**Background**

Hotels, clinics and showrooms want a reception robot that greets visitors, leads them to a desk or room, shows advertisements on the way and carries small items. Resellers will put their own content on it. It works indoors, among people, on hard floors and short carpet.

**Goals**

- A portrait advertising screen of the 21 to 22 inch class, on a VESA 100 mount.
- A touch screen of 13 to 14 inches as its face, set by hand anywhere from 15 to 40 degrees back.
- An upper tray for 5 kg and a lower shelf for 10 kg.
- Travel at 1 m/s, and up 5 degree ramps with full load.
- Eight hours of mixed duty on one charge, by cord or at a dock.
- Obstacle sensing at shin height over at least 300 degrees.
- A stop button that brings it from 1 m/s to rest within 0.5 m, fully loaded on the level.

**Constraints**

- 200 robots a year.
- At most 450 x 450 mm in plan, 1,250 mm high and 45 kg.
- It turns on the spot within a 700 mm circle.
- All driven wheels keep their grip over 4 mm dips.
- Visitors lean on it. For a moment it takes 150 N down on the tray's rear edge, or 200 N down on the rear of the body's top, without tipping or damage. The head takes 100 N at its edge while someone holds the body.
- Half a litre spilt on the lower shelf stays out of the electronics.
- The battery is changed without removing the body's covers.
- Parts and labour about 3,000 euros a robot. Tooling for the whole product is at most 25,000 euros.

## Design

## What the brief asks of the drive and the frame

I budget 34 kg. Adding up the pieces gives nearer 37 kg, so I size the drive for 37 + 15 = 52 kg.

- Ramp: 52 x 9.81 x sin 5° = 44.5 N. Accelerating at 0.5 m/s² adds 26 N and rolling about 8 N, so 79 N in all.
- Stop: 0.5 m from 1 m/s needs 1 m/s² at least.
- Tray: 150 N acts far behind any frame that stands close to the front screen.

## Choices that set the layout

| Question | Taken | Alternative | Why it loses |
|---|---|---|---|
| Drive | two hub motors | geared motors lying inward | they take the 152 mm between the wheel arms, where driver and power board go |
| Wheel positions | driven pair 92 mm ahead of the middle, two casters behind | driven pair in the middle, casters at both ends | turns tighter, but adds two casters and lets a dip unload the driven wheels more easily |
| Obstacle scanner | inside a 36 mm slot round the body | in the nose | sees about half the circle |
| Head joint | friction hinge | locking knob | does not yield when somebody grabs the head |
| Covers | vacuum formed | injection moulded | nine large moulds far exceed 25,000 euros |

With the casters 240 mm apart at the rear, the battery slides in between them. The price is balance. Nothing stands under the nose, so a 1.3 kg steel block over each caster offsets the screen. The centre of mass then lies 87 mm behind the driven axle and about 273 mm high.

## Wheels, torque and floor dips

The wheels are 140 mm across. The ramp needs 79 x 0.07 / 2 = 2.8 N m each, and the direct-drive motor is rated at 3.5. At 0.75 N m/A that is 3.7 A, and the 10 N m peak takes 13 A, from a driver giving 15 A a channel.

Four wheels on a real floor need one soft pair. Each motor sits in a milled swing arm, 90 mm from its pivot, with a spring at 126 mm. The spring gives 7 N/mm and is squeezed from 79 to 69 mm: 70 N, or 98 N at the tyre. Rubber buffers end the travel at 3.8 degrees, which is 6 mm each way.

Braking is held to 2.5 N m a wheel. The casters lift at 9.81 x 87 / 273 = 3.1 m/s², about 4 N m a wheel when empty, so full motor torque must never brake the robot.

## Seeing through the body

Four aluminium posts carry everything above the slot. Each stands edge-on to the scanner. A front post is 12 mm thick and casts a shadow of about 5 degrees, and a rear post, 18 mm thick but farther off, casts the same. Some 339 degrees stay clear. The rear posts are hollow, with 27 x 14 mm ducts, so no cable crosses the view.

## A tray hung from one side

Two bent steel uprights stand on a 5 mm floor plate, joined by the screen's mounting plate and the bridge under the neck. The tray hangs from them on a 2 mm channel bracket. Its weakest section is beside the central window, where the flanges are 18 mm deep. With 150 N at a corner of the rear edge and 5 kg on the tray, one side carries 150 x 0.18 x 1.2 + 2 = 34 N m on a section modulus near 180 mm³, so 190 MPa. S235 would leave little margin, so the bracket is S355. Flanges 12 mm deep would give only about 80 mm³: 200 MPa with the load at the middle of the edge, where each side carries about 16 N m, but 425 MPa at a corner, too much even for S355.

## A head that yields

Two steel ears clamp the neck's 30 mm tongue through nylon washers. Disc springs press with 850 N: 850 x 0.2 x 8.5 mm x 2 faces = 2.9 N m. The head's weight needs about 1.1 N m, which leaves some 15 N for a finger at the screen's lower edge. A 5 mm hardened pin in curved slots ends the travel at 12 and 42 degrees.

## Pieces, materials and processes

| Pieces | Material | Process | What it asks of the shape |
|---|---|---|---|
| Nine covers, tray included | ABS, 3 mm; head 2.5 | vacuum formed, routed | draft, round edges, no moulded bosses |
| Base, top and floor plates | S235, 5 mm | laser-cut, tapped | flat, threads in the sheet |
| Uprights, hinge ears, door frame | S235, 3 mm | laser-cut, bent | one thickness, straight bends |
| Tray bracket, neck bridge | S355, 2 and 3 mm | laser-cut; the bracket bent | clinch nuts in the thin bracket |
| Swing arms, forks, posts | aluminium 6061-T6 | milled | reachable by the cutter |
| Pillars, neck | aluminium 6061-T6 | turned; the neck also milled | round bar |
| Cleats, saddles, brow, dock panel | PA12 | nylon powder printing | free shapes, inserts for reused threads |

Formed covers have no bosses, so printed cleats and saddles carry the front shell, rear band and hood. These are screwed to the frame first and serve as the bonding jig, with 0.5 mm shims in the seams. This costs bench time but no moulds.

Motors, casters, battery, driver, computers, screens, scanner and cameras are bought.

## Power, stop circuit and cables

The pack holds 25.9 V x 20.8 Ah = 539 Wh. The stop button has two closed contacts: one feeds both motor relays, the other the driver's stop input. The computers stay on. Without power, a 1.5 ohm resistor brakes the motors, and a rear switch opens it so that staff can push the robot.

Cables rise through the rear posts and follow the screen plate. One goes on to the head through the neck's 20 mm bore, with slack left for the tilt.

## Building it and getting back in

1. Forks, wheel arms, battery stop and pillars go on the base plate.
2. The top plate closes the chassis, carrying casters, scanner and navigation computer.
3. Driver and power board slide in on a sled from the front.
4. Posts, floor plate, uprights, screen plate and tray bracket follow.
5. Covers are bonded to their blocks; then come neck, head, lining and tray.
6. The base shell closes from below, and the battery and its rear panel go in last.

The battery comes out behind a rear panel with four screws. With the base shell off, the sled draws out forward, and a screwdriver reaches the scanner's bracket through the base plate.

## Check against the brief

| Target | Verdict |
|---|---|
| Plan, height | met: 372 x 383 mm over the dock contacts; 1,104 mm at 31 degrees of tilt, where the head stands highest |
| Mass 45 kg | met on the sum of about 37 kg, which leaves 8 kg for the brakes, rollers and larger battery still to be added; to be weighed |
| Turning circle 700 mm | met: 624 mm |
| Screens, VESA 100, tilt | met: 21.5 and 13.3 inches, 12 to 42 degrees |
| 1 m/s; 5 degree ramp | motor met: it turns up to 200 rpm, 136 needed; 2.8 of 3.5 N m. Short carpet on the ramp may take 100 - 70.5 = 29.5 N of rolling, and the driven tyres must pass 79 N while they carry about 170 N; both to be tested |
| 4 mm dips | barely, to be tested: empty and with the casters turned forward, the arm stands about 1.2 degrees out, leaving 4.1 mm; 4 mm down, the tyre keeps about two fifths of its load |
| 8 hours | 539 / 65 W = 8.3 h with a new pack; to be tested. At 80 % capacity, 6.6 h: missed. The pack must hold 650 Wh when new (65 x 8 / 0.8), plus what keeps the added brakes open while driving, for which the present one has only 2 W to spare (539 / 8 - 65); whether its bay takes that has to be worked out |
| Charging by cord or dock | both fitted; docking to be tested |
| Sensing 300 degrees | met: 339 |
| Stop in 0.5 m | met: 71 N / 52 kg = 1.4 m/s², 0.36 m, and about 0.4 m with the stop circuit's delay |
| Payloads 5 and 10 kg | bracket met: 5 kg at a rear corner is 49 x 0.18 x 1.2 = 11 N m, 59 of 355 MPa; formed tray and shelf to be tested |
| 150 N on tray, 200 N on top | no tipping, even with the casters turned forward: at most 17 N m against 34. Bracket met, at the corners of the edge too, with 190 of 355 MPa; these corners, ABS tray rim and hood to be tested |
| 100 N on head | stop pin met, about 300 MPa even if one ear takes it all, where hardened steel stands well over 1,000; clinched standoffs, 200 N each, and the bridge under the neck to be tested |
| Half-litre spill | the shelf's well holds about 0.9 litre, its screws have sealing washers; to be tested |
| Battery change | met: four screws, no body cover removed |
| 200 a year, unit cost, tooling | not costed, so not shown: forming, laser cutting and printing avoid injection moulds, but quotes for parts, labour and forming moulds must be set against 3,000 and 25,000 euros before release |

Weak spots, and what must change:

- There is no holding brake. Stopped on 5 degrees with full load, the robot creeps at about 0.1 m/s (1.3 N m against 0.8 N m per rad/s with shorted windings). Without power it rolls at about 0.7 m/s. It must not be parked on ramps. Each drive needs a spring-applied brake with a hand release, of about 2.5 N m: 1.6 holds the ramp (44.5 x 0.07 / 2) and 4 lifts the casters, so neither driver nor resistor may brake along with it. Its place is still to be found, as only 10 mm is free between wheel arm and hub.
- Down a 5 degree ramp, a loaded stop from 1 m/s takes up to 1 m. Ramps are therefore marked on its map, and the navigation computer slows to 0.5 m/s before it drives down one, which leaves about 0.3 m.
- A steady forward push of about 29 N at the head's top lifts the casters (37 x 9.81 x 0.087 / 1.1), and the robot can go over. Backward, with the casters turned forward, 31 N does it (34 / 1.1), and sideways about 40 N (37 x 9.81 x 0.12 / 1.1). The base needs anti-tip rollers at its four corners. Still open are their reach within the 450 mm plan and the 700 mm circle, the push they then withstand, and their clearance on ramps.
- A locked wheel at full speed also lifts the casters, and could tip the robot. To be tested with the rollers.
- The 50 mm casters climb door strips poorly: a 5 mm edge asks for three quarters of their load as push. The buyer must say how high the strips are, which is still open; 5 mm ones need larger casters, whose room under the hangers has to be worked out.

The model that follows doesn't have the brakes, the rollers and the larger battery yet. They must be in it before it is released.

design.py (build123d, millimetres) builds the pieces and their assembly, and ends with product, the parts list, where each made piece names the folder of its shop programs. Its other words: bodies: what moves as one, the first standing still; joins: how the copies of a body hold; joints: a tree, each at 0 in the pose drawn; holds_by: the pair that keeps a setting, or hand, or load; stops: copies that meet at the end of a range; rolls: how it runs on the floor; springs: their two ends; cables: drawn only; order: each copy with the way it comes from, and how far; show: about six seconds of the product at work; along: threaded on before the wire is fixed; carries: the load of its use; yearly: how many are made in a year; spec: the ratings, loads, sizes and flows of such a product; drives: what moves each axis; tools: tool points with their payload. Part 1 of 4:

FILE: design.py
"""Reception robot: two hub motors, a lidar slot, a portrait screen, a tray and a face screen that tilts by hand.

x runs across (the robot's left is +x), y to the rear, z up from the floor under the middle of the base.
"""

import math
from functools import cache

from build123d import *


SIDES = (1, -1)  # left, right
WALL = 3  # formed ABS covers
SEAM = 0.5  # between covers
GLUE = 0.12  # bond line under cleats, saddles and the brow
CLEAR = {3: 3.4, 4: 4.5, 5: 5.5, 8: 8.4, 10: 10.5}  # clearance holes by thread
PITCH = {3: 0.5, 4: 0.7, 5: 0.8, 8: 1.25, 10: 1.5, 16: 1}
SINK = {3: 6.8, 4: 9.1, 5: 11.3}  # countersinks for ISO 10642
CLINCH = {3: 4.2, 4: 7.1}  # holes for self-clinching standoffs
CLINCH_NUT = {4: (5.4, 7.9), 5: (6.4, 8.7)}  # hole and body of self-clinching nuts
INSERT = {3: (4, 6), 4: (5, 8)}  # hole and length of heat-set inserts
PLATE, STOUT, LIGHT = 5, 3, 2  # sheet thicknesses

# Plans of the covers: height, half width, front, rear, corner radius, bow of the sides, bow of the ends
BASE_ROWS = [(37, 178, -184, 173, 42, 10, 8), (97, 183, -187, 186, 42, 10, 8), (157, 186, -189, 191, 42, 10, 8)]
BODY_ROWS = [(203, 184, -189, 191, 36, 12, 7), (860, 150, -110, 177, 70, 3, 4)]
LINING_ROWS = [(295, 177, -900, 200, 66, 9, 4), (565, 162, -900, 193, 66, 9, 4), (835, 156, -900, 185, 66, 9, 4)]
HOOD_TOP = (860, 145, -106, 176, 66, 3, 4)
HOOD_REAR = 188
BASE_LOW, BASE_TOP, BASE_ROUND = BASE_ROWS[0][0], BASE_ROWS[-1][0], 7
BODY_LOW = BODY_ROWS[0][0]

# Side view of the body: a point (y, z) on each line, and its slope
SCREEN_FOOT, SCREEN_LEAN = (-172, 272), 10.5
BACK_POINT, BACK_LEAN = (-90, 400), 6
ROOF_POINT, ROOF_SLOPE, ROOF_DEPTH = (-85, 807), 9.5, 38
RIM_POINT, RIM_SLOPE = (-74, 319), 9
RIDGE, BROW_SLOPE, BROW_BLEND = (-108, 782), 47, 20
HOOD_SEAM, HOOD_ROUND = 765, 12  # seam between hood and front shell
BAND_SEAM = -20  # seam between front shell and rear band
WAIST_FRONT, WAIST_REAR = 229, (140, 222)  # the black band's upper edge
COVE_TOP, COVE_LOW = 80, 125
SCOOP_END, SCOOP_RUNOUT, SCOOP_BLEND, CHEEK_ROUND = 264, 50, 10, 6
CHIN_LEAN, CHIN_EDGE, CHIN_FLARE = 6, [(139, 12), (139, -40, 42), (0, -53, 700)], 58
CHIN_SLOT, CHIN_SLOT_AT = (32, 6), -22
ANTENNA, ANTENNA_X = (50, 12, 1), 62
LINING_DEPTH, LINING_ROUND, LINING_LOW = 14, 6, 322
DECK_FRONT, DECK_ROUND = -89, 5
WELL, WELL_Y, WELL_FLOOR, WELL_CORNER, WELL_DRAFT = (264, 206), 48, 264, 28, 8
SEAL_WASHER = (4.3, 9, 0.8)  # under the screws in the well, which then holds a spilt drink
GRILLE_Y, GRILLE_LONG, GRILLE_SLOT, GRILLE_WEB, GRILLE_PITCH = 66, 56, 3, 4, 6.5
DECK_GRILLE, BAND_GRILLE = (232, 7), (207.5, 3)  # lowest row, rows
BAND_PITCH = 5.5
PAN_ROWS = [(193, 15), (202, 3.9), (205.5, 3.7)]  # height and inset of the floor pan's edge
PAN_DRAINS = [(90, -174), (171, -60)]
VENT, VENT_PITCH, VENT_COUNT, VENT_Y = (28, 3), (8, 33), (16, 4), 68

# Chassis
BASE_PLATE_Z = BASE_LOW + WALL
BED = BASE_PLATE_Z + PLATE
LID_Z = BASE_TOP - WALL
CEILING = LID_Z - PLATE
BASE_PLATE_EDGE = [(50, -174, 20), (104, -168, 10), (104, -21, 3), (160, -21, 8), (160, 60, 8), (72, 60, 6), (72, 164, 8)]
EDGE_BREAK = 0.3  # on both faces of the base plate, whose edges a hand meets at the wheels
BASE_OPENING = [(158, -160, 14), (158, -24, 14), (135, -24, 5), (135, 64, 5), (164, 64, 20), (164, 150, 40)]
SHELL_SCREWS = [(35, -167), (150, 0), (150, 44), (64, 156)]
LID_SCREWS = [(44, -168), (160, 20), (78, 168)]
PILLAR_D, PILLARS = 16, [(78, -158), (122, 22)]
TAP_DEPTH = 14
TOP_WINDOWS = [((132, 84), 82), ((132, 32), 2)]  # size, y
TYRE_WINDOW = (42, 56)  # room for the tyre when a knock squeezes the buffer
BATTERY, BATTERY_Y, BATTERY_PLAY = (114, 156, 72), 87, 0.5  # it slides in from the rear, on to its socket
BATTERY_FRONT, BATTERY_REAR = BATTERY_Y - BATTERY[1] / 2, BATTERY_Y + BATTERY[1] / 2
PAD, PAD_T, PAD_GAP, PAD_AT = (96, 14), 8, 5.5, -39  # the dock panel squeezes the foam by a third
STRAP_WIDE, STRAP_FOOT, STRAP_REACH, STRAP_WING, STRAP_TAB = 100, 18, 52, 36, 20
STRAP_SCREWS = [(34, BATTERY_FRONT - 13)]
SOCKET_NOSE, SOCKET_FLANGE, SOCKET_BODY, SOCKET_HOLES = (24, 10, 10), (48, 16, 4), (30, 14, 12), 40
SLED, SLED_Y, SLED_SCREWS = (132, 118), -82, [(56, -122), (56, -42)]  # with driver and power board it draws out forward between the pillars
SLED_TOP, ACCESS_WINDOW = BED + STOUT, (104, 52)  # with the sled out, a driver reaches the lidar cradle through the base plate
DRIVER, DRIVER_Y, DRIVER_FLANGE = (72, 116, 20), -78, (92, 3.5)
DRIVER_SCREWS = [(41, DRIVER_Y + s * 36) for s in SIDES]
BOARD, BOARD_T, BOARD_CORNER, BOARD_Y, BOARD_LIFT, BOARD_HOLES = (132, 116), 1.6, 3, SLED_Y, 50, (122, 106)
BOARD_PLUGS = {"battery": (1, 36), "switches": (1, 15), "brake": (1, -4), "stop": (1, -21), "computer": (-1, 36), "body": (-1, 12), "lidar": (-1, -8), "charge": (-1, -25)}  # side, y
PLUG_PEG_D, PLUG_PEG_INSET = 3, 4.6  # hole for the peg of the computer's socket, a Micro-Fit 3.0
END_PLUGS = {"motors": (-1, 0), "enable": (-1, -20), "pack": (1, -36), "link": (1, 34)}  # front or rear edge, x
RESISTOR, RESISTOR_AT, RESISTOR_HOLES, RESISTOR_FOOT = (50, 14, 16), (130, -10), (40, 21), 2.5
NAV, NAV_Y, NAV_EAR, NAV_HOLES = (90, 100, 21), 82, 12, (70, 112)
DOCK, DOCK_FACE, DOCK_CORNER, DOCK_LIP, DOCK_WALL = (152, 100, 24), 190, 6, 2, 2.5  # the dock panel is the battery's door
DOCK_SCREWS, DOCK_BOSS = [(67, -40), (67, 36)], (15, 8.5, 7)  # boss, counterbore, floor
DOOR_FRAME_Y, DOOR_FLANGE, DOOR_SCREWS, LEAD_WINDOW = DOCK_FACE - DOCK[2], 21, (56, 176), (96, 133)  # the window's width and top
CONTACT, CONTACT_T, CONTACT_HOLES, CONTACT_ROWS, CONTACT_PAD = (64, 10), 1.5, 50, (-22, -6), 2  # the contacts are the robot's rearmost points
SWITCH_WELL, SWITCH_ROW = (108, 24, 8), 32  # the rockers lie 3 under the panel's face
ROCKER_AT, RELEASE_AT, JACK_AT, BEACON_AT = (-38, SWITCH_ROW), (-8, SWITCH_ROW), (36, SWITCH_ROW), (0, 9)
CLIP_BASE, CLIP_HIGH, CEILING_CLIPS = (16, 16, 1.5), 10, [(84, 22), (84, 128)]

# Wheels and suspension
WHEEL_D, WHEEL_WIDE, TYRE_ROUND, WHEEL_X, WHEEL_Y = 140, 44, 12, 133, -92
AXLE_Z = WHEEL_D / 2
HUB_R, HUB_BORE, GAP_R, SLOTS, POLES = 57, 51, 45, 18, 20
MAGNET_T, TOOTH_WIDE, COIL_T = 2, 6, 2  # neodymium magnets in a steel ring
HUB_LIP, LEAD_PORT = 1.5, (7, 3)  # the cover's lip holds the wheel on its bearings; the cores leave the axle beside the stator
HUB_SCREWS, HUB_SCREW_R = 6, 44
HUB_SENSOR, CODE_R, CODE_WIDE, CODE_T = (4, 4, 1.4), 37, 6, 0.3  # the encoder reads a code ring on the cover across 0.7
AXLE_D, AXLE_FLATS, AXLE_END = 16, 13, 60
ARM_X, ARM_WIDE, ARM_REACH, ARM_BOSS, ARM_TOP, ARM_UNDER, ARM_NOSE = 88, 24, 90, 12, 18, 6, 4
PIVOT_Y = WHEEL_Y + ARM_REACH
SPRING_LEVER, HEEL_LEVER, SWING = 126, 37, 3.8
CAP, CAP_T, CAP_HOLES = (46, 24), 8, 30
FORK, FORK_GAP, FORK_EARS, FORK_FLOOR, FORK_HOLES, FORK_LEAD = (36, 37), 28, (13, 7), 7, 20, 1
FORK_DOWEL, FORK_DOWEL_PITCH = (4, 10), 19  # they aim the wheel within 0.2 degrees
FORK_DOWEL_TIGHT, FORK_DOWEL_FREE = FORK_DOWEL[0] - 0.02, FORK_DOWEL[0] + 0.03  # reamed in base plate and fork
FORK_DOWEL_SLOT = (5, 4.05)  # the outer dowel places the fork; the inner one only aims it, in a slot that takes up the scatter of their pitch
PIN_D, BUSH_D, BUSH_LONG, BUSH_FLANGE, BUSH_LEAD = 10, 14, 10, (20, 1.9), 0.3
SPRING_D, SPRING_WIRE, SPRING_COILS, SPRING_FREE = 25, 2.8, 8, 79  # 7 N/mm; 98 N at the tyre as drawn, which is the robot with half its payload
SEAT_FLANGE, SEAT_SPIGOT = (26, 3), (18.5, 8.5)
SPRING_LONG = CEILING - AXLE_Z - ARM_NOSE - 2 * SEAT_FLANGE[1]
BUFFER = (15, 10)
CASTER_D, CASTER_WIDE, CASTER_X, CASTER_Y, TRAIL, CASTER_HIGH = 50, 22, 120, 108, 18, 68
HANGER_T, HANGER_WIDE, HANGER_SPAN, HANGER_FOOT, HANGER_HOLES = 4, 44, 88, 24, (24, 116)
# Nothing stands ahead of the drive wheels, so a steel block over each caster balances the screen: the centre of mass lies 87 behind their axle, 273 high
COUNTERWEIGHT, COUNTERWEIGHT_BORE, COUNTERWEIGHT_SCREWS = (86, 70, 30), 25, [(0, s * 25) for s in SIDES]  # a socket spanner reaches the caster's nut

# Lidar slot
LIDAR_Y, LIDAR_BODY, LIDAR_HEAD, LIDAR_Z, LIDAR_HOLES = -70, (56, 25), (44, 35), 128, 43
CRADLE_WIDE, CRADLE_SPAN, CRADLE_FOOT, CRADLE_HOLES = 56, 72, 16, (92, 36)
FLOOR_Z = PAN_ROWS[0][0] + WALL
FLOOR_TOP = FLOOR_Z + PLATE
POST_HIGH = FLOOR_Z - LID_Z
FRONT_POST, REAR_POST = (40, 12, 26), (56, 18, 41)  # length, thickness, screw pitch
FRONT_POST_AT, REAR_POST_AT = (131, -137), (137, 101)
DUCT, DUCT_HOLE, DUCT_BORE, DUCT_PITCH = (27, 14), (25, 12), (22.5, 9.5), 12  # in post, plates and bushes: an RJ45 or USB plug passes

# Body frame
FLOOR_INSET, FLOOR_WINDOW = 17, ((140, 250), 0)
PAN_SCREWS = [(45, -150), (45, 150)]
FRAME_X, FRAME_FLANGE = 100, 22
FOOT_SPAN, FOOT_SCREWS = (-150, -10), [(86, y) for y in (-120, -72, -24)]
FRONT_FLANGE_SPAN, FLANGE_DEPTH = (-200, 285), 17  # the flange runs on through the knee, where the web is narrowest
REAR_FLANGE_SPAN, REAR_FLANGE = (375, 708), 25
CLEAT_HEIGHTS, CLEAT_X, CLEAT, CLEAT_PITCH, CLEAT_PEG = (402, 678), 119, (13, 40), 11, (4, 2.5)  # own screw, peg and the lining's screw stand in a row
BRIDGE_Z, BRIDGE_SPAN, BRIDGE_SCREWS = 812, (45, 134), [(86, y) for y in (60, 118)]
SADDLE_X, SADDLE_WIDE, SADDLE_HOLES = 50, 16, (60, 120)
SADDLE_LEG_Y, SOFFIT_SCREWS = 146, [(SADDLE_X, 0)]  # behind the bridge a leg of each saddle reaches down and carries the lining's roof
PANEL_PLATE_SPAN, PANEL_PLATE_SCREWS, PANEL_PLATE_WINDOW = (-178, 76), [(86, s) for s in (-165, -75, 62)], (64, 44)
ANDROID, ANDROID_AT, ANDROID_HOLES = (110, 80), -120, (102, 72)
STANDOFF = 8
SIDE_CABLE_X, SIDE_CLIPS, HEAD_CABLE_X, HEAD_CABLE_CLIP, BRIDGE_CLIP_Y = 68, (-130, 20), 36, 62, 58
DECK_STANDOFFS = [(112, 8), (104, 132)]
BAND_CLEATS, BAND_CLEAT, BAND_CLEAT_HOLE, BAND_CLEAT_FOOT = (2, 137), (34, 18, 21), 26, 5.6
SPEAKER, SPEAKER_X, SPEAKER_Y, SPEAKER_FOOT, SPEAKER_HOLES = (20, 66, 52), 154, 60, 3.6, (-17, 32)

# Front screen, brow and top deck
WINDOW, SCREEN_LAP = (274, 490), 4  # the front shell laps the glass all round, on a foam gasket
GLASS, GLASS_T = (WINDOW[0] + 2 * SCREEN_LAP, WINDOW[1] + 2 * SCREEN_LAP), 2
GASKET_T, GASKET_GAP = 1.5, 1  # free and squeezed
GLASS_DEPTH = WALL + GASKET_GAP
PANEL, PANEL_T, VESA = (285, 488), 10, 100  # narrow-border 21.5 inch module, VESA 100, M4
VESA_DEPTH = FLANGE_DEPTH + STOUT
CAMERA, CAMERA_AT, CAMERA_HOLES, CAMERA_WINDOW = (60, 17, 11), 17, 72, (58, 14)
CAMERA_RECESS = (78, 19, 2)
BROW_POCKET, BROW_POCKET_AT = (226, 26), 20.5  # it leaves a rim all round, so that the sloping seat on the seam ends in a land
STOP_AT, STOP_CAP, STOP_BEZEL, STOP_D, STOP_HOLE, STOP_TRAVEL = (78, 141), 22, 30, 16, 16.2, 2

# Tray
TRAY, TRAY_Y, TRAY_Z, TRAY_CORNER, TRAY_RIM, TRAY_ROUND = (304, 232, 14), 70, 472, 25, 25, 4
RIB_R, RIB_HIGH, RIB_LONG, RIB_PITCH, RIBS = 12, 3, 190, 32, 5
TRAY_SCREWS = [(70, k * RIB_PITCH) for k in (-1.5, 0.5)]
RAIL_WIDE, RAIL_BAR, RAIL_T, RAIL_ROUND = 22, 16, 8, 3
RAIL_POST_D, RAIL_POST_HIGH, RAIL_POST_PEG, RAIL_POSTS = 14, 49, (8, 5), (279, 166)
BRACKET_SPAN, BRACKET_FLANGE, BRACKET_BEND = (-111, 128), 18, 3
BRACKET_ROOT, BRACKET_TAPER_Y, BRACKET_HOLES = 26, -10, [(-97, z) for z in (456, 416)]

# Neck and head
NECK_Y, NECK_D, NECK_BORE, NECK_PILOT, NECK_PCD, NECK_HOLE = 107, 48, 20, (24, 4), 36, 54
NECK_Z, TILT_Z = BRIDGE_Z + STOUT, 957
TONGUE, TONGUE_DROP, NECK_PORT, NECK_PORT_SINK = 30, 27, (18, 19), 21
COLLAR = (70, 56, 9)
HEAD_LEAN, HEAD_RANGE, HEAD_ARM = 27, 15, 76
HEAD, HEAD_CORNER, HEAD_WALL, HEAD_ROUND = (335, 251, 18), 30, 2.5, 4
HOUSING, HOUSING_AT, HEAD_CHIN, HEAD_CHIN_AT = (324, 122, 42), -5, (216, 80, 40), -80.5
HEAD_GLASS_T, BEZEL_T, FACE_PANEL, FACE_PANEL_AT = 2.5, 4, (305, 178, 4.5), -3
TAPE_T = 0.5  # foam tape on both faces of the bezel lets it grow between glass and chassis
CHASSIS_DEPTH = HEAD_GLASS_T + BEZEL_T + 2 * TAPE_T
HINGE_STANDOFF = 35
COVER_SCREWS = [(130, 102), (45, 102), (136, -98)]
EAR_SCREWS, CAP_SCREWS = [(35, s * 16) for s in SIDES], [(57, 0)]
EAR_WIDE, EAR_FOOT, STOP_R, DOWEL_D, DOWEL_LONG = 48, 23, 16, 5, 40
FRICTION_D, FRICTION_T, DISC_D, DISC_HIGH, WASHER_T = 24, 2, 20, 1.15, 1.6  # 850 N on two nylon faces hold 3 N m against the head's 1.1
HINGE_CAP, HEAD_PORT, HEAD_CLIP_X = (98, 72, 62), (22, -26), -55
FACE_BOARD, FACE_BOARD_AT, FACE_BOARD_HOLES = (70, 56), (-110, -10), (62, 48)
MIC, MIC_COUNT, MIC_PITCH, MIC_PORTS = (140, 14), 6, 24, (2.5, 8, 22)  # every third port of the row is a microphone's own
MIC_GASKET_T, MIC_GASKET_HOLE, HEAD_DRAFT = 2, 3.5, 3
EYE_AT, EYE_D = 104, 8


def tan(degrees):
    return math.tan(math.radians(degrees))


def cos(degrees):
    return math.cos(math.radians(degrees))


def screen_y(z):
    return SCREEN_FOOT[0] + (z - SCREEN_FOOT[1]) * tan(SCREEN_LEAN)


def back_y(z):
    return BACK_POINT[0] + (z - BACK_POINT[1]) * tan(BACK_LEAN)


def roof_z(y):
    return ROOF_POINT[1] + (y - ROOF_POINT[0]) * tan(ROOF_SLOPE)


def soffit_z(y, inset=0):
    """The underside of the lining's roof."""
    return roof_z(y) - ROOF_DEPTH - (LINING_DEPTH - inset) / cos(ROOF_SLOPE)


def body_row(z):
    low, high = BODY_ROWS
    return tuple(a + (b - a) * (z - low[0]) / (high[0] - low[0]) for a, b in zip(low, high))


def both(points):
    """Each point, and its twin on the other side."""
    return [(s * p[0], *p[1:]) for s in SIDES for p in points]


def grid(size, centre=(0, 0)):
    """The four corners of a rectangle."""
    return [(centre[0] + a * size[0] / 2, centre[1] + b * size[1] / 2) for a in SIDES for b in SIDES]


def post_place(at, side, z=0):
    """A post stands edge-on to the lidar."""
    return Pos(side * at[0], at[1], z) * Rot(0, 0, math.degrees(math.atan2(at[1] - LIDAR_Y, side * at[0])))


def post_holes(at, pitch):
    return [tuple((post_place(at, side) * Pos(s * pitch / 2, 0)).position)[:2] for side in SIDES for s in SIDES]


def band_cleat_place(y, side):
    """On the floor plate, square to the bowed side of the rear band."""
    _, half, front, rear, r, bow, end_bow = body_row(FLOOR_TOP)
    middle, chord = (front + rear) / 2, (rear - front) / 2 - r - end_bow
    radius = (chord**2 + bow**2) / (2 * bow) + r
    turn = math.degrees(math.asin((y - middle) / radius))
    return Pos(side * (half - radius), middle, FLOOR_TOP) * Rot(0, 0, 90 - side * (90 - turn)) * Pos(radius - WALL - GLUE, 0)


# Working planes; z points out of the face that each is named for, but into the hood at the brow and into the head at the microphones
SCREEN = Plane((0, *SCREEN_FOOT), (1, 0, 0), (0, -1, tan(SCREEN_LEAN))).location * Pos(0, WINDOW[1] / 2)
CHIN = Plane((0, *SCREEN_FOOT), (1, 0, 0), (0, -1, tan(CHIN_LEAN))).location
BACK = Plane((0, *BACK_POINT), (-1, 0, 0), (0, 1, -tan(BACK_LEAN))).location
SOFFIT = Pos(0, SADDLE_LEG_Y, soffit_z(SADDLE_LEG_Y)) * Rot(180 + ROOF_SLOPE, 0, 0)
BROW_ROOT = (screen_y(HOOD_SEAM), HOOD_SEAM)
BROW = Plane((0, *RIDGE), (1, 0, 0), (0, RIDGE[1] - BROW_ROOT[1], BROW_ROOT[0] - RIDGE[0])).location
TILT = Pos(0, NECK_Y, TILT_Z) * Rot(90 - HEAD_LEAN, 0, 0)
FACE = TILT * Pos(0, 0, HEAD_ARM)
MIC_DEPTH = (HEAD[2] + HEAD_CHIN[2]) / 2 - 1
MIC_PLACE = FACE * Pos(0, HEAD_CHIN_AT - HEAD_CHIN[1] / 2 + MIC_DEPTH * tan(HEAD_DRAFT) + HEAD_WALL, -MIC_DEPTH) * Rot(HEAD_DRAFT - 90, 0, 0)
DOCK_Z = BED + DOCK[1] / 2
DOCK_PLACE = Plane((0, DOCK_FACE, DOCK_Z), (-1, 0, 0), (0, 1, 0)).location
DOOR_PLACE = DOCK_PLACE * Pos(0, 0, -DOCK[2])
POST_SCREWS = post_holes(FRONT_POST_AT, FRONT_POST[2]) + post_holes(REAR_POST_AT, REAR_POST[2])
DUCTS = post_holes(REAR_POST_AT, DUCT_PITCH)
HANGER_SCREWS = both(grid(HANGER_HOLES, (CASTER_X, CASTER_Y)))
SPEAKER_SCREWS = both([(SPEAKER_X + SPEAKER_HOLES[0], SPEAKER_Y + s * SPEAKER_HOLES[1] / 2) for s in SIDES])
BAND_CLEAT_PLACES = [band_cleat_place(y, side) for side in SIDES for y in BAND_CLEATS]
BAND_SCREWS = [tuple((p * Pos(-BAND_CLEAT_HOLE, 0)).position)[:2] for p in BAND_CLEAT_PLACES]
NECK_SCREWS = grid([NECK_PCD * cos(45)] * 2)
CLEAT_SPOTS = [(CLEAT_X, (z - BACK_POINT[1]) / cos(BACK_LEAN)) for z in CLEAT_HEIGHTS]
LINING_SCREWS, CLEAT_SCREWS = ([(x, s + k * CLEAT_PITCH) for x, s in CLEAT_SPOTS] for k in SIDES)
ABOVE, BELOW = (Align.CENTER, Align.CENTER, Align.MIN), (Align.CENTER, Align.CENTER, Align.MAX)


def on_roof(x, y):
    return Pos(x, y, roof_z(y)) * Rot(ROOF_SLOPE, 0, 0)


def spot(place, x, y, z=0):
    """A point of a working plane, in the robot's frame."""
    return (place * Pos(x, y, z)).position


def outline(*corners):
    """A face through corners (u, v) or (u, v, radius)."""
    spots, ends, edges = [Vector(c[0], c[1]) for c in corners], [], []
    for k, (p, corner) in enumerate(zip(spots, corners)):
        r = corner[2] if len(corner) > 2 else 0
        a, b = (spots[k - 1] - p).normalized(), (spots[(k + 1) % len(spots)] - p).normalized()
        half = math.radians(a.get_angle(b)) / 2
        ends.append((p + a * (r / math.tan(half)), p + (a + b).normalized() * (r / math.sin(half) - r), p + b * (r / math.tan(half))) if r else (p,))
    for here, after in zip(ends, ends[1:] + ends[:1]):
        if len(here) == 3:
            edges.append(Edge.make_three_point_arc(*here))
        if (after[0] - here[-1]).length > 1e-6:
            edges.append(Edge.make_line(here[-1], after[0]))
    face = Face(Wire(edges))
    return face if face.normal_at().Z > 0 else -face


def symmetric(corners):
    return outline(*corners, *[(-c[0], *c[1:]) for c in reversed(corners)])


def rounded(size, r, centre=(0, 0), grow=0):
    w, h = size[0] / 2 + grow, size[1] / 2 + grow
    return outline(*[(centre[0] + a * w, centre[1] + b * h, r + grow) for a, b in ((1, -1), (1, 1), (-1, 1), (-1, -1))])


def slot(size, centre=(0, 0), grow=0):
    return rounded(size, min(size[:2]) / 2, centre, grow)


def grown(face, by):
    if not by:
        return face
    bigger = Face(face.outer_wire().offset_2d(by, Kind.INTERSECTION))
    return bigger if bigger.normal_at().Z > 0 else -bigger


def plan(row, inset=0):
    """A square with bowed sides and round corners."""
    z, half, front, rear, r, side_bow, end_bow = row
    x, y0, y1 = half - r - side_bow, front + r + end_bow, rear - r - end_bow
    centres = [Vector(x, y0, z), Vector(x, y1, z), Vector(-x, y1, z), Vector(-x, y0, z)]
    r, sides, edges = r - inset, [], []
    for a, b, bow in zip(centres, centres[1:] + centres[:1], (side_bow, end_bow) * 2):
        out = (b - a).normalized().cross(Vector(0, 0, 1))
        hub = (a + b) / 2 - out * (((b - a).length ** 2 / 4 - bow**2) / (2 * bow))
        sides.append((a + (a - hub).normalized() * r, (a + b) / 2 + out * (bow + r), b + (b - hub).normalized() * r))
    for side, after, centre in zip(sides, sides[1:] + sides[:1], centres[1:] + centres[:1]):
        crown = centre + (side[2] + after[0] - centre * 2).normalized() * r
        edges += [Edge.make_three_point_arc(*side), Edge.make_three_point_arc(side[2], crown, after[0])]
    return Face(Wire(edges))


def flat_plan(row, inset):
    return plan((0, *row[1:]), inset)


def across(face, x0=-250, x1=250):
    """A side view (y, z) drawn out across the robot."""
    return Solid.extrude(Plane.YZ.offset(x0) * face, (x1 - x0, 0, 0))


def flange(a, b, up, reach, t, shape=None):
    """A right-angle bend of radius t along the edge a to b, and its leg, which rises along up to reach."""
    a, b, up = Vector(a), Vector(b), Vector(up)
    plane = Plane(a, (b - a).cross(up).normalized(), a - b)
    section = outline((0, 0), (0, -t), (2 * t, -t, 2 * t), (2 * t, reach), (t, reach), (t, 0, t))
    return Solid.extrude(plane * section, b - a)


def hat(span, high, foot, t):
    """Section of a hat bracket: the crown's outer face at 0, the feet's outer faces at high."""
    w = span / 2
    return symmetric([(w, 0, 2 * t), (w, high - t, t), (w + foot, high - t), (w + foot, high), (w - t, high, 2 * t), (w - t, t, t)])


def drilled(points, d, z=0, depth=400, sink=0, point=False):
    """Holes down from z, as a list of cutters."""
    corners = [(0, 0), (0, -depth - point * d / 2 / tan(59)), (d / 2, -depth)]
    corners += [(d / 2, (d - sink) / 2), (sink / 2, 0)] if sink else [(d / 2, 0)]
    hole = Solid.revolve(Plane.XZ * outline(*corners), 360, Axis.Z)
    return [Pos(p[0], p[1], z) * hole for p in points]


# The skin: each body is given for its outer face, and for the room inside it


def cove(depth=0):
    """The open back of the C, seen from the side; depth moves its edge into the opening."""
    knee = (roof_z(back_y(0)) - ROOF_DEPTH) / (1 - tan(BACK_LEAN) * tan(ROOF_SLOPE))
    corners = [(400, roof_z(400) - ROOF_DEPTH), (back_y(knee), knee, COVE_TOP), (back_y(WAIST_FRONT), WAIST_FRONT, COVE_LOW), WAIST_REAR, (400, WAIST_REAR[1])]
    return grown(outline(*corners), -depth)


def scoop(depth=0):
    """What is cut from the front for the screen."""
    ahead = screen_y(SCOOP_END) - 60
    return grown(outline((screen_y(900), 900), (screen_y(SCOOP_END), SCOOP_END, SCOOP_BLEND), (ahead, SCOOP_END - 60 / tan(SCOOP_RUNOUT)), (ahead, 900)), depth)


def chin(depth=0):
    """The dish under the screen."""
    floor = outline(*CHIN_EDGE, *[(-c[0], *c[1:]) for c in CHIN_EDGE[1::-1]])
    spread = depth * tan(45 - CHIN_FLARE / 2)
    with BuildPart() as part:
        loft([CHIN * Pos(0, 0, h - depth) * grown(floor, spread + h * tan(CHIN_FLARE)) for h in (0, 18)], ruled=True)
    return part.part


def under_brow():
    """What is cut from the hood below its ridge and its seam."""
    ahead = (2 * RIDGE[0] - BROW_ROOT[0], 2 * RIDGE[1] - BROW_ROOT[1])
    return outline(ahead, BROW_ROOT, (0, HOOD_SEAM), (0, 700), (ahead[0], 700))


def grille(rows, pitch, split):
    """Slots of a speaker grille; split says which rows have a web in the middle."""
    short, faces = (GRILLE_LONG - GRILLE_WEB) / 2, []
    for k in range(rows[1]):
        z = rows[0] + k * pitch
        halves = [slot((short, GRILLE_SLOT), (GRILLE_Y + s * (short + GRILLE_WEB) / 2, z)) for s in SIDES]
        faces += halves if split(k) else [slot((GRILLE_LONG, GRILLE_SLOT), (GRILLE_Y, z))]
    return faces


DECK_SLOTS = grille(DECK_GRILLE, GRILLE_PITCH, lambda row: row % 2)
BAND_SLOTS = grille(BAND_GRILLE, BAND_PITCH, lambda row: True)


@cache
def base_body(inset=0, above=0):
    low, middle, top = BASE_ROWS
    with BuildPart() as part:
        loft([plan(row, inset) for row in BASE_ROWS])
        if inset:
            split(bisect_by=Plane.XY.offset(BASE_LOW + inset))
        fillet(part.edges().group_by(Axis.Z)[0], BASE_ROUND - inset)
        if above:
            loft([plan(top, inset), plan((BASE_TOP + above, *top[1:]), inset - above * tan(3))])
    return part.part


@cache
def envelope(inset=0, low=BODY_LOW - 12, high=800):
    with BuildPart() as part:
        loft([plan(body_row(z), inset) for z in (low, high)], ruled=True)
    return part.part


@cache
def front_body(inset=0):
    with BuildPart() as part:
        add(envelope(inset))
        add(across(scoop(inset)), mode=Mode.SUBTRACT)
        fillet([e for e in part.edges(Select.NEW) if e.geom_type != GeomType.LINE], CHEEK_ROUND - inset)
        add(chin(inset), mode=Mode.SUBTRACT)
    return part.part


@cache
def hood_body(inset=0):
    seam = (*body_row(HOOD_SEAM)[:3], HOOD_REAR, *body_row(HOOD_SEAM)[4:])
    low = tuple(a - (b - a) * 0.4 for a, b in zip(seam, HOOD_TOP))
    crease = (roof_z(RIDGE[0]) - RIDGE[1]) / (tan(BROW_SLOPE) - tan(ROOF_SLOPE)) + RIDGE[0]
    side_view = outline((RIDGE[0] - 100, RIDGE[1] - 100 * tan(BROW_SLOPE)), (crease, roof_z(crease), BROW_BLEND), (250, roof_z(250)), (250, 600))
    with BuildPart() as part:
        loft([plan(row, inset) for row in (low, HOOD_TOP)], ruled=True)
        add(across(grown(side_view, -inset)), mode=Mode.INTERSECT)
        walls = [f for f in part.faces() if f.bounding_box().min.Z < low[0] + 1]
        crown = [e for f in part.faces() if f not in walls for e in f.edges()]
        fillet([e for e in crown if any(e in f.edges() for f in walls)], HOOD_ROUND - inset)
    return part.part


@cache
def lining_body(inset=0):
    with BuildPart() as part:
        loft([plan(row, inset) for row in LINING_ROWS])
        add(across(cove(LINING_DEPTH - inset)), mode=Mode.SUBTRACT)
        inner = [f for f in part.faces() if f.geom_type in (GeomType.PLANE, GeomType.CYLINDER) and f.bounding_box().size.X > 200 and f.bounding_box().size.Z > 1]
        rim = [e for f in inner for e in f.edges() if e.geom_type != GeomType.LINE]
        fillet(rim, LINING_ROUND - inset)
    return part.part


@cache
def deck_body(inset=0):
    top = Plane((0, *RIM_POINT), z_dir=(0, tan(RIM_SLOPE), 1)).offset(-inset)
    rise = 100
    with BuildPart() as well:
        floor = WELL_FLOOR - inset
        spread = inset * (1 / cos(WELL_DRAFT) - tan(WELL_DRAFT))
        loft([Pos(0, WELL_Y, floor + h) * rounded(WELL, WELL_CORNER, grow=spread + h * tan(WELL_DRAFT)) for h in (0, rise)], ruled=True)
        fillet(well.edges().group_by(Axis.Z)[0], DECK_ROUND + inset)
    with BuildPart() as part:
        add(envelope(inset, WAIST_REAR[1] - 8, 400))
        split(bisect_by=top, keep=Keep.BOTTOM)
        add(well.part, mode=Mode.SUBTRACT)
        fillet(part.faces().filter_by(top).sort_by(SortBy.AREA)[-1].edges(), DECK_ROUND - inset)
    return part.part


@cache
def pan_body(inside=False, above=0):
    (z0, in0), (z1, in1), (z2, in2) = PAN_ROWS
    slope = math.degrees(math.atan2(z1 - z0, in0 - in1))
    rows = [(z0 + WALL, in0 + WALL * tan(slope / 2)), (z1 + WALL * tan(45 - slope / 2), in1 + WALL), (z2 + above, in2 + WALL - above * tan(3))] if inside else PAN_ROWS
    with BuildPart() as part:
        loft([plan((z, *BODY_ROWS[0][1:]), inset) for z, inset in rows], ruled=True)
    return part.part


def drafted(size, corner, depth, edge, inset, centre=(0, 0), start=0, draft=HEAD_DRAFT):
    """A block that narrows from the plane z = 0 down to -depth, with a round edge there."""
    with BuildPart() as part:
        loft([Pos(0, 0, z) * rounded(size, corner, centre, z * tan(draft) - inset) for z in (start, inset - depth)], ruled=True)
        fillet(part.edges().group_by(Axis.Z)[0], edge - inset)
    return part.part


@cache
def head_body(inset=0, ahead=0):
    with BuildPart() as part:
        add(drafted(HEAD, HEAD_CORNER, HEAD[2], HEAD_ROUND, inset, start=ahead))
        add(drafted(HOUSING, 16, HOUSING[2], HEAD_ROUND + 1, inset, (0, HOUSING_AT), -10))
        add(drafted(HEAD_CHIN, 12, HEAD_CHIN[2], HEAD_ROUND, inset, (0, HEAD_CHIN_AT), -10))
    return part.part


@cache
def tray_body(inset=0, below=0):
    """The tray, filled from underneath."""
    hollow = (TRAY[0] - 2 * TRAY_RIM, TRAY[1] - 2 * TRAY_RIM)
    with BuildPart() as part:
        loft([Pos(0, 0, z) * rounded(TRAY, TRAY_CORNER, grow=-z * tan(4) - inset) for z in (-below, TRAY[2] - inset)], ruled=True)
        dish = [Pos(0, 0, z) * rounded(hollow, 14, grow=(z - TRAY[2]) * tan(15) + inset / cos(15)) for z in (WALL - inset, TRAY[2] + 1)]
        loft(dish, ruled=True, mode=Mode.SUBTRACT)
        fillet(part.faces().sort_by(Axis.Z)[-1].edges(), TRAY_ROUND - inset)
        rib = Solid.revolve(outline((-RIB_LONG / 2 - RIB_R + inset, 0), (RIB_LONG / 2 + RIB_R - inset, 0), *[(s * (RIB_LONG / 2 + RIB_R - inset), RIB_R - inset, RIB_R - inset) for s in SIDES]), 180, Axis.X)
        with Locations((0, 0, WALL + RIB_HIGH - RIB_R)), GridLocations(0, RIB_PITCH, 1, RIBS):
            add(rib)
        split(bisect_by=Plane.XY.offset(-below))
    return part.part


# Covers


def dock_window():
    """Open at the rim, so that the base shell comes off downward past the dock panel."""
    rise = BASE_TOP - BED - DOCK[1] + 2 * DOCK_CORNER
    return rounded((DOCK[0], DOCK[1] + rise), DOCK_CORNER, (0, rise / 2), SEAM)


def post_cutouts():
    return [post_place(at, side) * slot(size, grow=SEAM) for at, size in ((FRONT_POST_AT, FRONT_POST), (REAR_POST_AT, REAR_POST)) for side in SIDES]


def make_base_shell():
    with BuildPart() as part:
        add(base_body())
        add(base_body(WALL, 5), mode=Mode.SUBTRACT)
        extrude(symmetric(BASE_OPENING), BASE_LOW + 2 * WALL, mode=Mode.SUBTRACT)
        add(drilled(both(SHELL_SCREWS), CLEAR[4], BED), mode=Mode.SUBTRACT)
        extrude(DOCK_PLACE * dock_window(), DOCK[2], both=True, mode=Mode.SUBTRACT)
    return part.part


def make_base_lid():
    with BuildPart() as part:
        with BuildSketch():
            add(flat_plan(BASE_ROWS[-1], WALL + SEAM))
            add(post_cutouts(), mode=Mode.SUBTRACT)
            with Locations((0, LIDAR_Y)):
                Circle(LIDAR_HEAD[0] / 2 + 1, mode=Mode.SUBTRACT)
            with Locations((0, VENT_Y)), GridLocations(*VENT_PITCH, *VENT_COUNT):
                SlotOverall(*VENT, rotation=90, mode=Mode.SUBTRACT)
        extrude(amount=WALL)
        add(drilled(both(LID_SCREWS), CLEAR[3], WALL, sink=SINK[3]), mode=Mode.SUBTRACT)
    return part.part


PAN_RELIEF, PAN_RELIEFS = 7, both(FOOT_SCREWS + DECK_STANDOFFS)  # room for screw tips


def make_floor_pan():
    with BuildPart() as part:
        add(pan_body())
        add(pan_body(True, 2), mode=Mode.SUBTRACT)
        extrude(post_cutouts(), FLOOR_TOP, mode=Mode.SUBTRACT)
        add(drilled(both(PAN_SCREWS), CLEAR[4], FLOOR_TOP) + drilled(PAN_RELIEFS + both(PAN_DRAINS), PAN_RELIEF, BODY_LOW + WALL), mode=Mode.SUBTRACT)
    return part.part


def front_openings():
    return [rounded(WINDOW, 2.5), slot(CHIN_SLOT, (0, CHIN_SLOT_AT - WINDOW[1] / 2))]


def make_front_shell():
    with BuildPart() as part:
        add(front_body())
        add(front_body(WALL), mode=Mode.SUBTRACT)
        edge, top = BAND_SEAM - SEAM, HOOD_SEAM - SEAM
        add(across(outline((-250, BODY_LOW), (edge, BODY_LOW), (edge, top), (-250, top)) - cove()), mode=Mode.INTERSECT)
        extrude([SCREEN * face for face in front_openings()], 12, both=True, mode=Mode.SUBTRACT)
    return part.part


def make_screen_gasket():
    return plate(rounded(GLASS, 2), GASKET_T, rounded(WINDOW, 2.5))


def make_rear_band():
    with BuildPart() as part:
        add(envelope(0, BODY_LOW, 260))
        add(envelope(WALL), mode=Mode.SUBTRACT)
        split(bisect_by=Plane.XZ.offset(-BAND_SEAM), keep=Keep.BOTTOM)
        add([across(face) for face in (cove(), *BAND_SLOTS)], mode=Mode.SUBTRACT)
    return part.part


def make_hood():
    with BuildPart() as part:
        add(hood_body())
        add(hood_body(WALL), mode=Mode.SUBTRACT)
        add(across(cove() + under_brow()), mode=Mode.SUBTRACT)
        for at, d in (((0, NECK_Y), NECK_HOLE), (STOP_AT, STOP_HOLE)):
            with Locations(on_roof(*at)):
                Cylinder(d / 2, 12, mode=Mode.SUBTRACT)
    return part.part


def make_brow():
    with BuildPart() as part:
        add(BROW.inverse() * hood_body(WALL + GLUE))
        Box(320, 80, 7, align=ABOVE, mode=Mode.INTERSECT)
        split(bisect_by=Plane(BROW.inverse() * Pos(0, 0, HOOD_SEAM)))
        extrude(Pos(0, 0, WALL) * rounded(BROW_POCKET, 6, (0, BROW_POCKET_AT)), 10, mode=Mode.SUBTRACT)
        extrude(slot(CAMERA_WINDOW, (0, CAMERA_AT)), 10, mode=Mode.SUBTRACT)
        recess = [Pos(0, 0, z) * rounded(CAMERA_RECESS, 8, (0, CAMERA_AT), -z) for z in (0, CAMERA_RECESS[2])]
        loft(recess, ruled=True, mode=Mode.SUBTRACT)
        bosses = both([(CAMERA_HOLES / 2, CAMERA_AT)])
        with Locations(*bosses):
            Cylinder(4, 10, align=ABOVE)
        add(drilled(bosses, 2.3, 10, 8.5), mode=Mode.SUBTRACT)
    return part.part


def bracket_slot():
    """The lining's way for the tray bracket."""
    x, top, low, wide = FRAME_X + 1, TRAY_Z + 1, TRAY_Z - BRACKET_ROOT - 2, 6
    return symmetric([(x, top, 2.5), (x, low, 2.5), (x - wide, low, 2.5), (x - wide, top - wide, 3)])


def make_lining():
    with BuildPart() as part:
        add(lining_body())
        add(lining_body(WALL), mode=Mode.SUBTRACT)
        add(across(cove(SEAM)), mode=Mode.INTERSECT)
        split(bisect_by=Plane.XY.offset(LINING_LOW))
        extrude(Plane.XZ * bracket_slot(), 120, mode=Mode.SUBTRACT)
        add([BACK * hole for hole in drilled(both(LINING_SCREWS), CLEAR[4], 20, 15)], mode=Mode.SUBTRACT)
        add([SOFFIT * hole for hole in drilled(both(SOFFIT_SCREWS), CLEAR[4], 1, WALL + 2)], mode=Mode.SUBTRACT)
    return part.part


def make_deck():
    with BuildPart() as part:
        add(deck_body())
        add(deck_body(WALL), mode=Mode.SUBTRACT)
        add(across(cove(SEAM)), mode=Mode.INTERSECT)
        split(bisect_by=Plane.XZ.offset(-DECK_FRONT), keep=Keep.BOTTOM)
        add([across(face, s * 165, s * 200) for face in DECK_SLOTS for s in SIDES], mode=Mode.SUBTRACT)
        add(drilled(both(DECK_STANDOFFS), CLEAR[4], WELL_FLOOR + 1, 10), mode=Mode.SUBTRACT)
    return part.part


def cleat_place(level):
    return BACK * Pos(0, CLEAT_SPOTS[level][1], LINING_DEPTH - WALL - STOUT)


def cleat(level):
    """A block that is pegged and screwed to the upright's rear flange."""
    behind = LINING_DEPTH - WALL - STOUT + 1
    with BuildPart() as part:
        with Locations((CLEAT_X - 7, 0, -behind)):
            Box(80, CLEAT[1], CLEAT[0], align=(Align.MIN, Align.CENTER, Align.MAX))
        add(cleat_place(level).inverse() * front_body(WALL + GLUE), mode=Mode.INTERSECT)
        extrude(slot((13, 2 * CLEAT_PITCH + 13), (CLEAT_X, 0)), -behind)
        with Locations((CLEAT_X, 0)):
            Cone(CLEAT_PEG[0] / 2, CLEAT_PEG[0] / 2 - 0.3, CLEAT_PEG[1], align=ABOVE)
        for d, side in zip((4, 3), SIDES):
            add(drilled([(CLEAT_X, side * CLEAT_PITCH)], INSERT[d][0], 0, INSERT[d][1] + 2), mode=Mode.SUBTRACT)
    return part.part


def mirrored(shape):
    with BuildPart() as part:
        add(shape)
        mirror(about=Plane.YZ, mode=Mode.REPLACE)
    return part.part


def make_lower_cleat_right():
    return cleat(0)


def make_lower_cleat_left():
    return mirrored(cleat(0))


def make_upper_cleat_right():
    return cleat(1)


def make_upper_cleat_left():
    return mirrored(cleat(1))


def make_band_cleat():
    long, wide, high = BAND_CLEAT
    lean = (BODY_ROWS[0][1] - BODY_ROWS[1][1]) / (BODY_ROWS[1][0] - BODY_LOW)
    clear = PAN_ROWS[-1][0] - FLOOR_TOP + 1
    with BuildPart() as part:
        side_view = outline((-long, 0), (-14, 0), (-6, clear), (-lean * clear, clear), (-lean * high, high), (-6, high), (-19, BAND_CLEAT_FOOT), (-long, BAND_CLEAT_FOOT))
        extrude(Plane.XZ * side_view, wide / 2, both=True)
        with Locations((-BAND_CLEAT_HOLE, 0, BAND_CLEAT_FOOT)):
            Hole(CLEAR[4] / 2)
    return part.part


def make_hood_saddle():
    y0, leg, y1 = SADDLE_HOLES[0] - 9, SADDLE_LEG_Y - SADDLE_WIDE / 2, SADDLE_LEG_Y + SADDLE_WIDE / 2
    under = NECK_Z + (WALL + GLUE) / cos(ROOF_SLOPE)
    foot = [(y, soffit_z(y, WALL) - NECK_Z) for y in (leg, y1)]
    with BuildPart() as part:
        extrude(Plane.YZ * outline((y0, 0), (leg, 0, 2), *foot, (y1, roof_z(y1) - under), (y0, roof_z(y0) - under)), SADDLE_WIDE / 2, both=True)
        with Locations((0, sum(SADDLE_HOLES) / 2, 0)):
            Box(SADDLE_WIDE, 40, 11, align=ABOVE, mode=Mode.SUBTRACT)
        with Locations(*[(0, y) for y in SADDLE_HOLES]):
            Cylinder(INSERT[4][0] / 2, INSERT[4][1] + 1.5, align=ABOVE, mode=Mode.SUBTRACT)
        with Locations(Pos(0, 0, -NECK_Z) * SOFFIT * Pos(0, 0, -WALL)):
            Cylinder(INSERT[4][0] / 2, INSERT[4][1] + 2, align=BELOW, mode=Mode.SUBTRACT)
    return part.part


def make_collar():
    with BuildPart() as part:
        Cone(COLLAR[0] / 2, COLLAR[1] / 2, COLLAR[2], align=ABOVE)
        fillet(part.edges().filter_by(GeomType.CIRCLE).sort_by(Axis.Z)[-1], 2)
        Cylinder(NECK_HOLE / 2 - 0.2, WALL, align=BELOW)
        Cylinder(NECK_D / 2 + 0.4, 60, rotation=(-ROOF_SLOPE, 0, 0), mode=Mode.SUBTRACT)
    return part.part


def contact_holes():
    return both([(CONTACT_HOLES / 2, y) for y in CONTACT_ROWS])


def make_dock_panel():
    (wide, high, deep), (boss, counterbore, floor) = DOCK, DOCK_BOSS
    push = DOCK_FACE - BATTERY_REAR - PAD_GAP
    with BuildPart() as part:
        extrude(symmetric([(wide / 2, -high / 2, DOCK_CORNER), (wide / 2, high / 2)]), -deep)
        extrude(Pos(0, 0, -WALL) * rounded((wide, 2 * high), DOCK_CORNER, (0, high / 2), -DOCK_WALL), -deep, mode=Mode.SUBTRACT)
        with Locations((0, high / 2)):  # the lip that closes the shell's notch
            Box(wide, BASE_TOP - BED - high, DOCK_LIP, align=(Align.CENTER, Align.MIN, Align.MAX))
        with Locations(*both(DOCK_SCREWS)):
            Cylinder(boss / 2, deep, align=BELOW)
        add(drilled(both(DOCK_SCREWS), CLEAR[4]) + drilled(both(DOCK_SCREWS), counterbore, 0, deep - floor), mode=Mode.SUBTRACT)
        # The finger grip's back presses the battery home
        extrude(rounded(PAD, 4, (0, PAD_AT), 2), -push)
        extrude(rounded(PAD, 4, (0, PAD_AT), 2 - DOCK_WALL), WALL - push, mode=Mode.SUBTRACT)
        extrude(rounded(SWITCH_WELL, 4, (0, SWITCH_ROW), DOCK_WALL), -SWITCH_WELL[2] - WALL)
        extrude(rounded(SWITCH_WELL, 4, (0, SWITCH_ROW)), -SWITCH_WELL[2], mode=Mode.SUBTRACT)
        extrude([rounded(CONTACT, 3, (0, y)) for y in CONTACT_ROWS], CONTACT_PAD)
        extrude([rounded((19.2, 12.9), 0.3, at) for at in (ROCKER_AT, RELEASE_AT)], -deep, mode=Mode.SUBTRACT)
        add(drilled([JACK_AT], 8.2) + drilled([BEACON_AT], 8.2) + drilled(contact_holes(), CLEAR[3], CONTACT_PAD), mode=Mode.SUBTRACT)
    return part.part


def make_tray():
    with BuildPart() as part:
        add(tray_body())
        add(tray_body(WALL, 2), mode=Mode.SUBTRACT)
        add(drilled(both(TRAY_SCREWS) + grid(RAIL_POSTS), CLEAR[4], TRAY[2] + 1), mode=Mode.SUBTRACT)
    return part.part


def rail_edges():
    """The rail's outline, and the four openings between its cross bars."""
    opening = [(size - 3 - 2 * RAIL_WIDE - RAIL_BAR) / 2 for size in TRAY[:2]]
    return rounded(TRAY, TRAY_CORNER, grow=-1.5), [rounded(opening, 10, at) for at in grid([size + RAIL_BAR for size in opening])]


def make_rail():
    outside, openings = rail_edges()
    with BuildPart() as part:
        extrude(outside - openings, RAIL_T)
        fillet(part.faces().sort_by(Axis.Z)[-1].edges(), RAIL_ROUND)
        with GridLocations(*RAIL_POSTS, 2, 2):
            Cylinder(RAIL_POST_PEG[0] / 2, RAIL_POST_PEG[1] + 0.5, align=ABOVE, mode=Mode.SUBTRACT)
    return part.part


def rail_post_profile():
    r, peg, top = RAIL_POST_D / 2, RAIL_POST_PEG[0] / 2 - 0.05, RAIL_POST_HIGH + RAIL_POST_PEG[1]
    return [(r, 0), (r, RAIL_POST_HIGH), (peg, RAIL_POST_HIGH), (peg, top - 0.5), (peg - 0.5, top)]


def make_rail_post():
    with BuildPart() as part:
        revolve(Plane.XZ * outline((0, 0), *rail_post_profile(), (0, rail_post_profile()[-1][1])))
        add([Rot(180, 0, 0) * hole for hole in tapped_blind([(0, 0)], 4)], mode=Mode.SUBTRACT)
    return part.part


def tapped_blind(points, d, z=0):
    """A blind thread at its major diameter, and the tap drill's hole beyond it."""
    return drilled(points, d, z, TAP_DEPTH) + drilled(points, d - PITCH[d], z, TAP_DEPTH + 3, point=True)


def head_cover_holes():
    """Diameter, depth behind the face, and places."""
    return [(CLEAR[3], HEAD[2], both(COVER_SCREWS)), (CLINCH[4] + 0.9, HOUSING[2], both(EAR_SCREWS + CAP_SCREWS)), (HEAD_PORT[0], HOUSING[2], [(0, HEAD_PORT[1])])]

def mic_ports():
    d, pitch, count = MIC_PORTS
    return [((k - (count - 1) / 2) * pitch, -MIC_DEPTH) for k in range(count)]


def make_head_cover():
    with BuildPart() as part:
        add(head_body())
        add(head_body(HEAD_WALL, 2), mode=Mode.SUBTRACT)
        for d, depth, places in head_cover_holes():
            add(drilled(places, d, 5 - depth, 10), mode=Mode.SUBTRACT)
        chin = Plane.XZ.offset(HEAD_CHIN[1] / 2 - HEAD_CHIN_AT).location
        add([chin * hole for hole in drilled(mic_ports(), MIC_PORTS[0], 2, 12)], mode=Mode.SUBTRACT)
    return part.part


MIC_SPOTS = [((k - (MIC_COUNT - 1) / 2) * MIC_PITCH, 0) for k in range(MIC_COUNT)]


def make_microphone_gasket():  # seals each microphone to its own port
    return plate(rounded(MIC, 2), MIC_GASKET_T, holes(MIC_SPOTS, MIC_GASKET_HOLE))


def head_inside(gap):
    return rounded(HEAD, HEAD_CORNER, grow=-HEAD_WALL - gap)


def face_frame(t):
    """The border round the face panel."""
    with BuildPart() as part:
        with BuildSketch():
            add(head_inside(1))
            add(rounded(FACE_PANEL, 1, (0, FACE_PANEL_AT), 0.5), mode=Mode.SUBTRACT)
            with Locations((0, EYE_AT)):
                Circle(EYE_D / 2 + 0.5, mode=Mode.SUBTRACT)
        extrude(amount=t)
    return part.part


def make_head_bezel():
    return face_frame(BEZEL_T)


def make_bezel_tape():
    return face_frame(TAPE_T)


def make_hinge_cap():
    wide, high, deep = HINGE_CAP
    with BuildPart() as part:
        add(drafted(HINGE_CAP, 14, deep, 12, 0, draft=1))
        add(drafted(HINGE_CAP, 14, deep, 12, 1.6, start=1, draft=1), mode=Mode.SUBTRACT)
        for x, y in both(CAP_SCREWS):
            extrude(rounded((16, 14), 3, (math.copysign(wide / 2 + 7, x), y)), -WALL)
        add(drilled(both(CAP_SCREWS), CLEAR[4]), mode=Mode.SUBTRACT)
        extrude(rounded((NECK_D + 4, high), 8, (0, 10 - high / 2)), -deep, mode=Mode.SUBTRACT)
    return part.part


# Chassis and frame; a tapped hole is drawn at its thread's diameter


def holes(points, d):
    """Round holes, as faces to be cut from a plate."""
    return [Pos(p[0], p[1]) * Face(Wire.make_circle(d / 2)) for p in points]


def plate(face, t, *cutouts):
    with BuildPart() as part:
        with BuildSketch():
            add(face)
            for faces in cutouts:
                add(faces, mode=Mode.SUBTRACT)
        extrude(amount=t)
    return part.part


FORK_SCREWS = both([(ARM_X, PIVOT_Y + s * FORK_HOLES / 2) for s in SIDES])
FORK_DOWELS = both([(ARM_X + s * FORK_DOWEL_PITCH / 2, PIVOT_Y) for s in SIDES])
SPRINGS = both([(ARM_X, PIVOT_Y - SPRING_LEVER)])
BUFFERS = SPRINGS + both([(ARM_X, PIVOT_Y + HEEL_LEVER)])
BOARD_SCREWS = grid(BOARD_HOLES, (0, BOARD_Y))
CRADLE_SCREWS = grid(CRADLE_HOLES, (0, LIDAR_Y))
NAV_SCREWS = grid(NAV_HOLES, (0, NAV_Y))
RESISTOR_SCREWS = grid(RESISTOR_HOLES, RESISTOR_AT)[::3]
TOP_PLATE_M4 = CRADLE_SCREWS + NAV_SCREWS + SPRINGS + both([DOOR_SCREWS])
TOP_PLATE_M3 = both(LID_SCREWS) + RESISTOR_SCREWS


def ducts():
    return [post_place(REAR_POST_AT, side) * slot(DUCT_HOLE) for side in SIDES]


def base_plate_edges():
    return symmetric(BASE_PLATE_EDGE), rounded(ACCESS_WINDOW, 6, (0, LIDAR_Y))


def make_base_plate():
    outside, window = base_plate_edges()
    tapped = holes(FORK_SCREWS, 5) + holes(both(SHELL_SCREWS) + BUFFERS, 4)
    with BuildPart() as part:
        add(plate(outside, PLATE, window, tapped, holes(FORK_DOWELS, FORK_DOWEL_TIGHT)))
        for d, places in ((4, STRAP_SCREWS + SLED_SCREWS), (5, PILLARS)):
            add([Rot(0, 180, 0) * hole for hole in drilled(both(places), CLEAR[d], sink=SINK[d])], mode=Mode.SUBTRACT)
    return part.part


def make_sled():
    with BuildPart() as part:
        add(plate(rounded(SLED, 4, (0, SLED_Y)), STOUT, holes(both(SLED_SCREWS + DRIVER_SCREWS), 4)))
        add([Rot(0, 180, 0) * hole for hole in drilled(BOARD_SCREWS, CLEAR[3], sink=SINK[3])], mode=Mode.SUBTRACT)
    return part.part


def make_top_plate():
    windows = [rounded(size, 10, (0, y)) for size, y in TOP_WINDOWS] + [rounded([LIDAR_BODY[0] + 4] * 2, 5, (0, LIDAR_Y))]
    windows += [rounded(TYRE_WINDOW, 6, at) for at in both([(WHEEL_X, WHEEL_Y)])]
    with BuildPart() as part:
        add(plate(flat_plan(BASE_ROWS[-1], 6), PLATE, windows, ducts(), holes(POST_SCREWS, 5), holes(TOP_PLATE_M4, 4), holes(TOP_PLATE_M3, 3)))
        add(drilled(both(PILLARS) + HANGER_SCREWS, CLEAR[5], PLATE, sink=SINK[5]), mode=Mode.SUBTRACT)
    return part.part


def pillar_profile():
    r, long = PILLAR_D / 2, CEILING - BED
    return [(r - 0.5, 0), (r, 0.5), (r, long - 0.5), (r - 0.5, long)]


def make_pillar():
    long = CEILING - BED
    with BuildPart() as part:
        revolve(Plane.XZ * outline((0, 0), *pillar_profile(), (0, long)))
        add(tapped_blind([(0, 0)], 5, long) + [Rot(180, 0, 0) * hole for hole in tapped_blind([(0, 0)], 5)], mode=Mode.SUBTRACT)
    return part.part


def fork_outline():
    inner, outer = -FORK_GAP / 2 - FORK_EARS[0], FORK_GAP / 2 + FORK_EARS[1]
    return rounded((outer - inner, FORK[0]), 3, ((inner + outer) / 2, 0))


def fork_dowel_slot(stock=0):
    return slot(FORK_DOWEL_SLOT, (-FORK_DOWEL_PITCH / 2, 0), -stock)


def make_pivot_fork():
    with BuildPart() as part:
        extrude(fork_outline(), FORK[1])
        with Locations((0, 0, FORK_FLOOR)):
            Box(FORK_GAP, FORK[0], FORK[1], align=ABOVE, mode=Mode.SUBTRACT)
        chamfer(part.edges(Select.LAST).filter_by(Axis.Y).group_by(Axis.Z)[-1], FORK_LEAD)
        add(drilled([(0, s * FORK_HOLES / 2) for s in SIDES], CLEAR[5], FORK_FLOOR), mode=Mode.SUBTRACT)
        add(drilled([(FORK_DOWEL_PITCH / 2, 0)], FORK_DOWEL_FREE, FORK_FLOOR), mode=Mode.SUBTRACT)
        extrude(fork_dowel_slot(), FORK_FLOOR, mode=Mode.SUBTRACT)
        with Locations((0, 0, AXLE_Z - BED)):
            Cylinder(PIN_D / 2, 30, rotation=(0, 90, 0), align=ABOVE, mode=Mode.SUBTRACT)
            Cylinder(4, 30, rotation=(0, -90, 0), align=ABOVE, mode=Mode.SUBTRACT)
    return part.part


def arm_outline():
    """The swing arm from the side, about its pivot; the axle's flats lie in the notch."""
    axle, nose, heel = -ARM_REACH, -SPRING_LEVER - 14, HEEL_LEVER + 9
    notch, roof = AXLE_D / 2 + 0.05, AXLE_FLATS / 2
    return outline(
        (nose, -ARM_UNDER, 2), (axle - notch, -ARM_UNDER, 0.8), (axle - notch, roof, 3.2), (axle + notch, roof, 3.2), (axle + notch, -ARM_UNDER, 0.8),
        (-40, -ARM_UNDER, 20), (-20, -ARM_BOSS, 20), (heel, -ARM_BOSS, 2), (heel, -3, 3), (8, ARM_BOSS, 20), (-40, ARM_BOSS, 20),
        (axle + 26, ARM_TOP, 10), (axle - 21, ARM_TOP, 1.5), (axle - 21, ARM_NOSE, 3.2), (nose, ARM_NOSE, 2),
    )


ARM_CLAMP = [-ARM_REACH + s * CAP_HOLES / 2 for s in SIDES]


def make_swing_arm():
    with BuildPart() as part:
        extrude(Plane.YZ * arm_outline(), ARM_WIDE / 2, both=True)
        Cylinder(BUSH_D / 2, ARM_WIDE, rotation=(0, 90, 0), mode=Mode.SUBTRACT)
        chamfer(part.edges().filter_by(GeomType.CIRCLE).filter_by(lambda e: abs(e.radius - BUSH_D / 2) < 0.01), BUSH_LEAD)
        add(drilled([(0, y) for y in ARM_CLAMP], CLEAR[5], ARM_TOP) + drilled([(0, -SPRING_LEVER)], 4, ARM_TOP), mode=Mode.SUBTRACT)
    return part.part
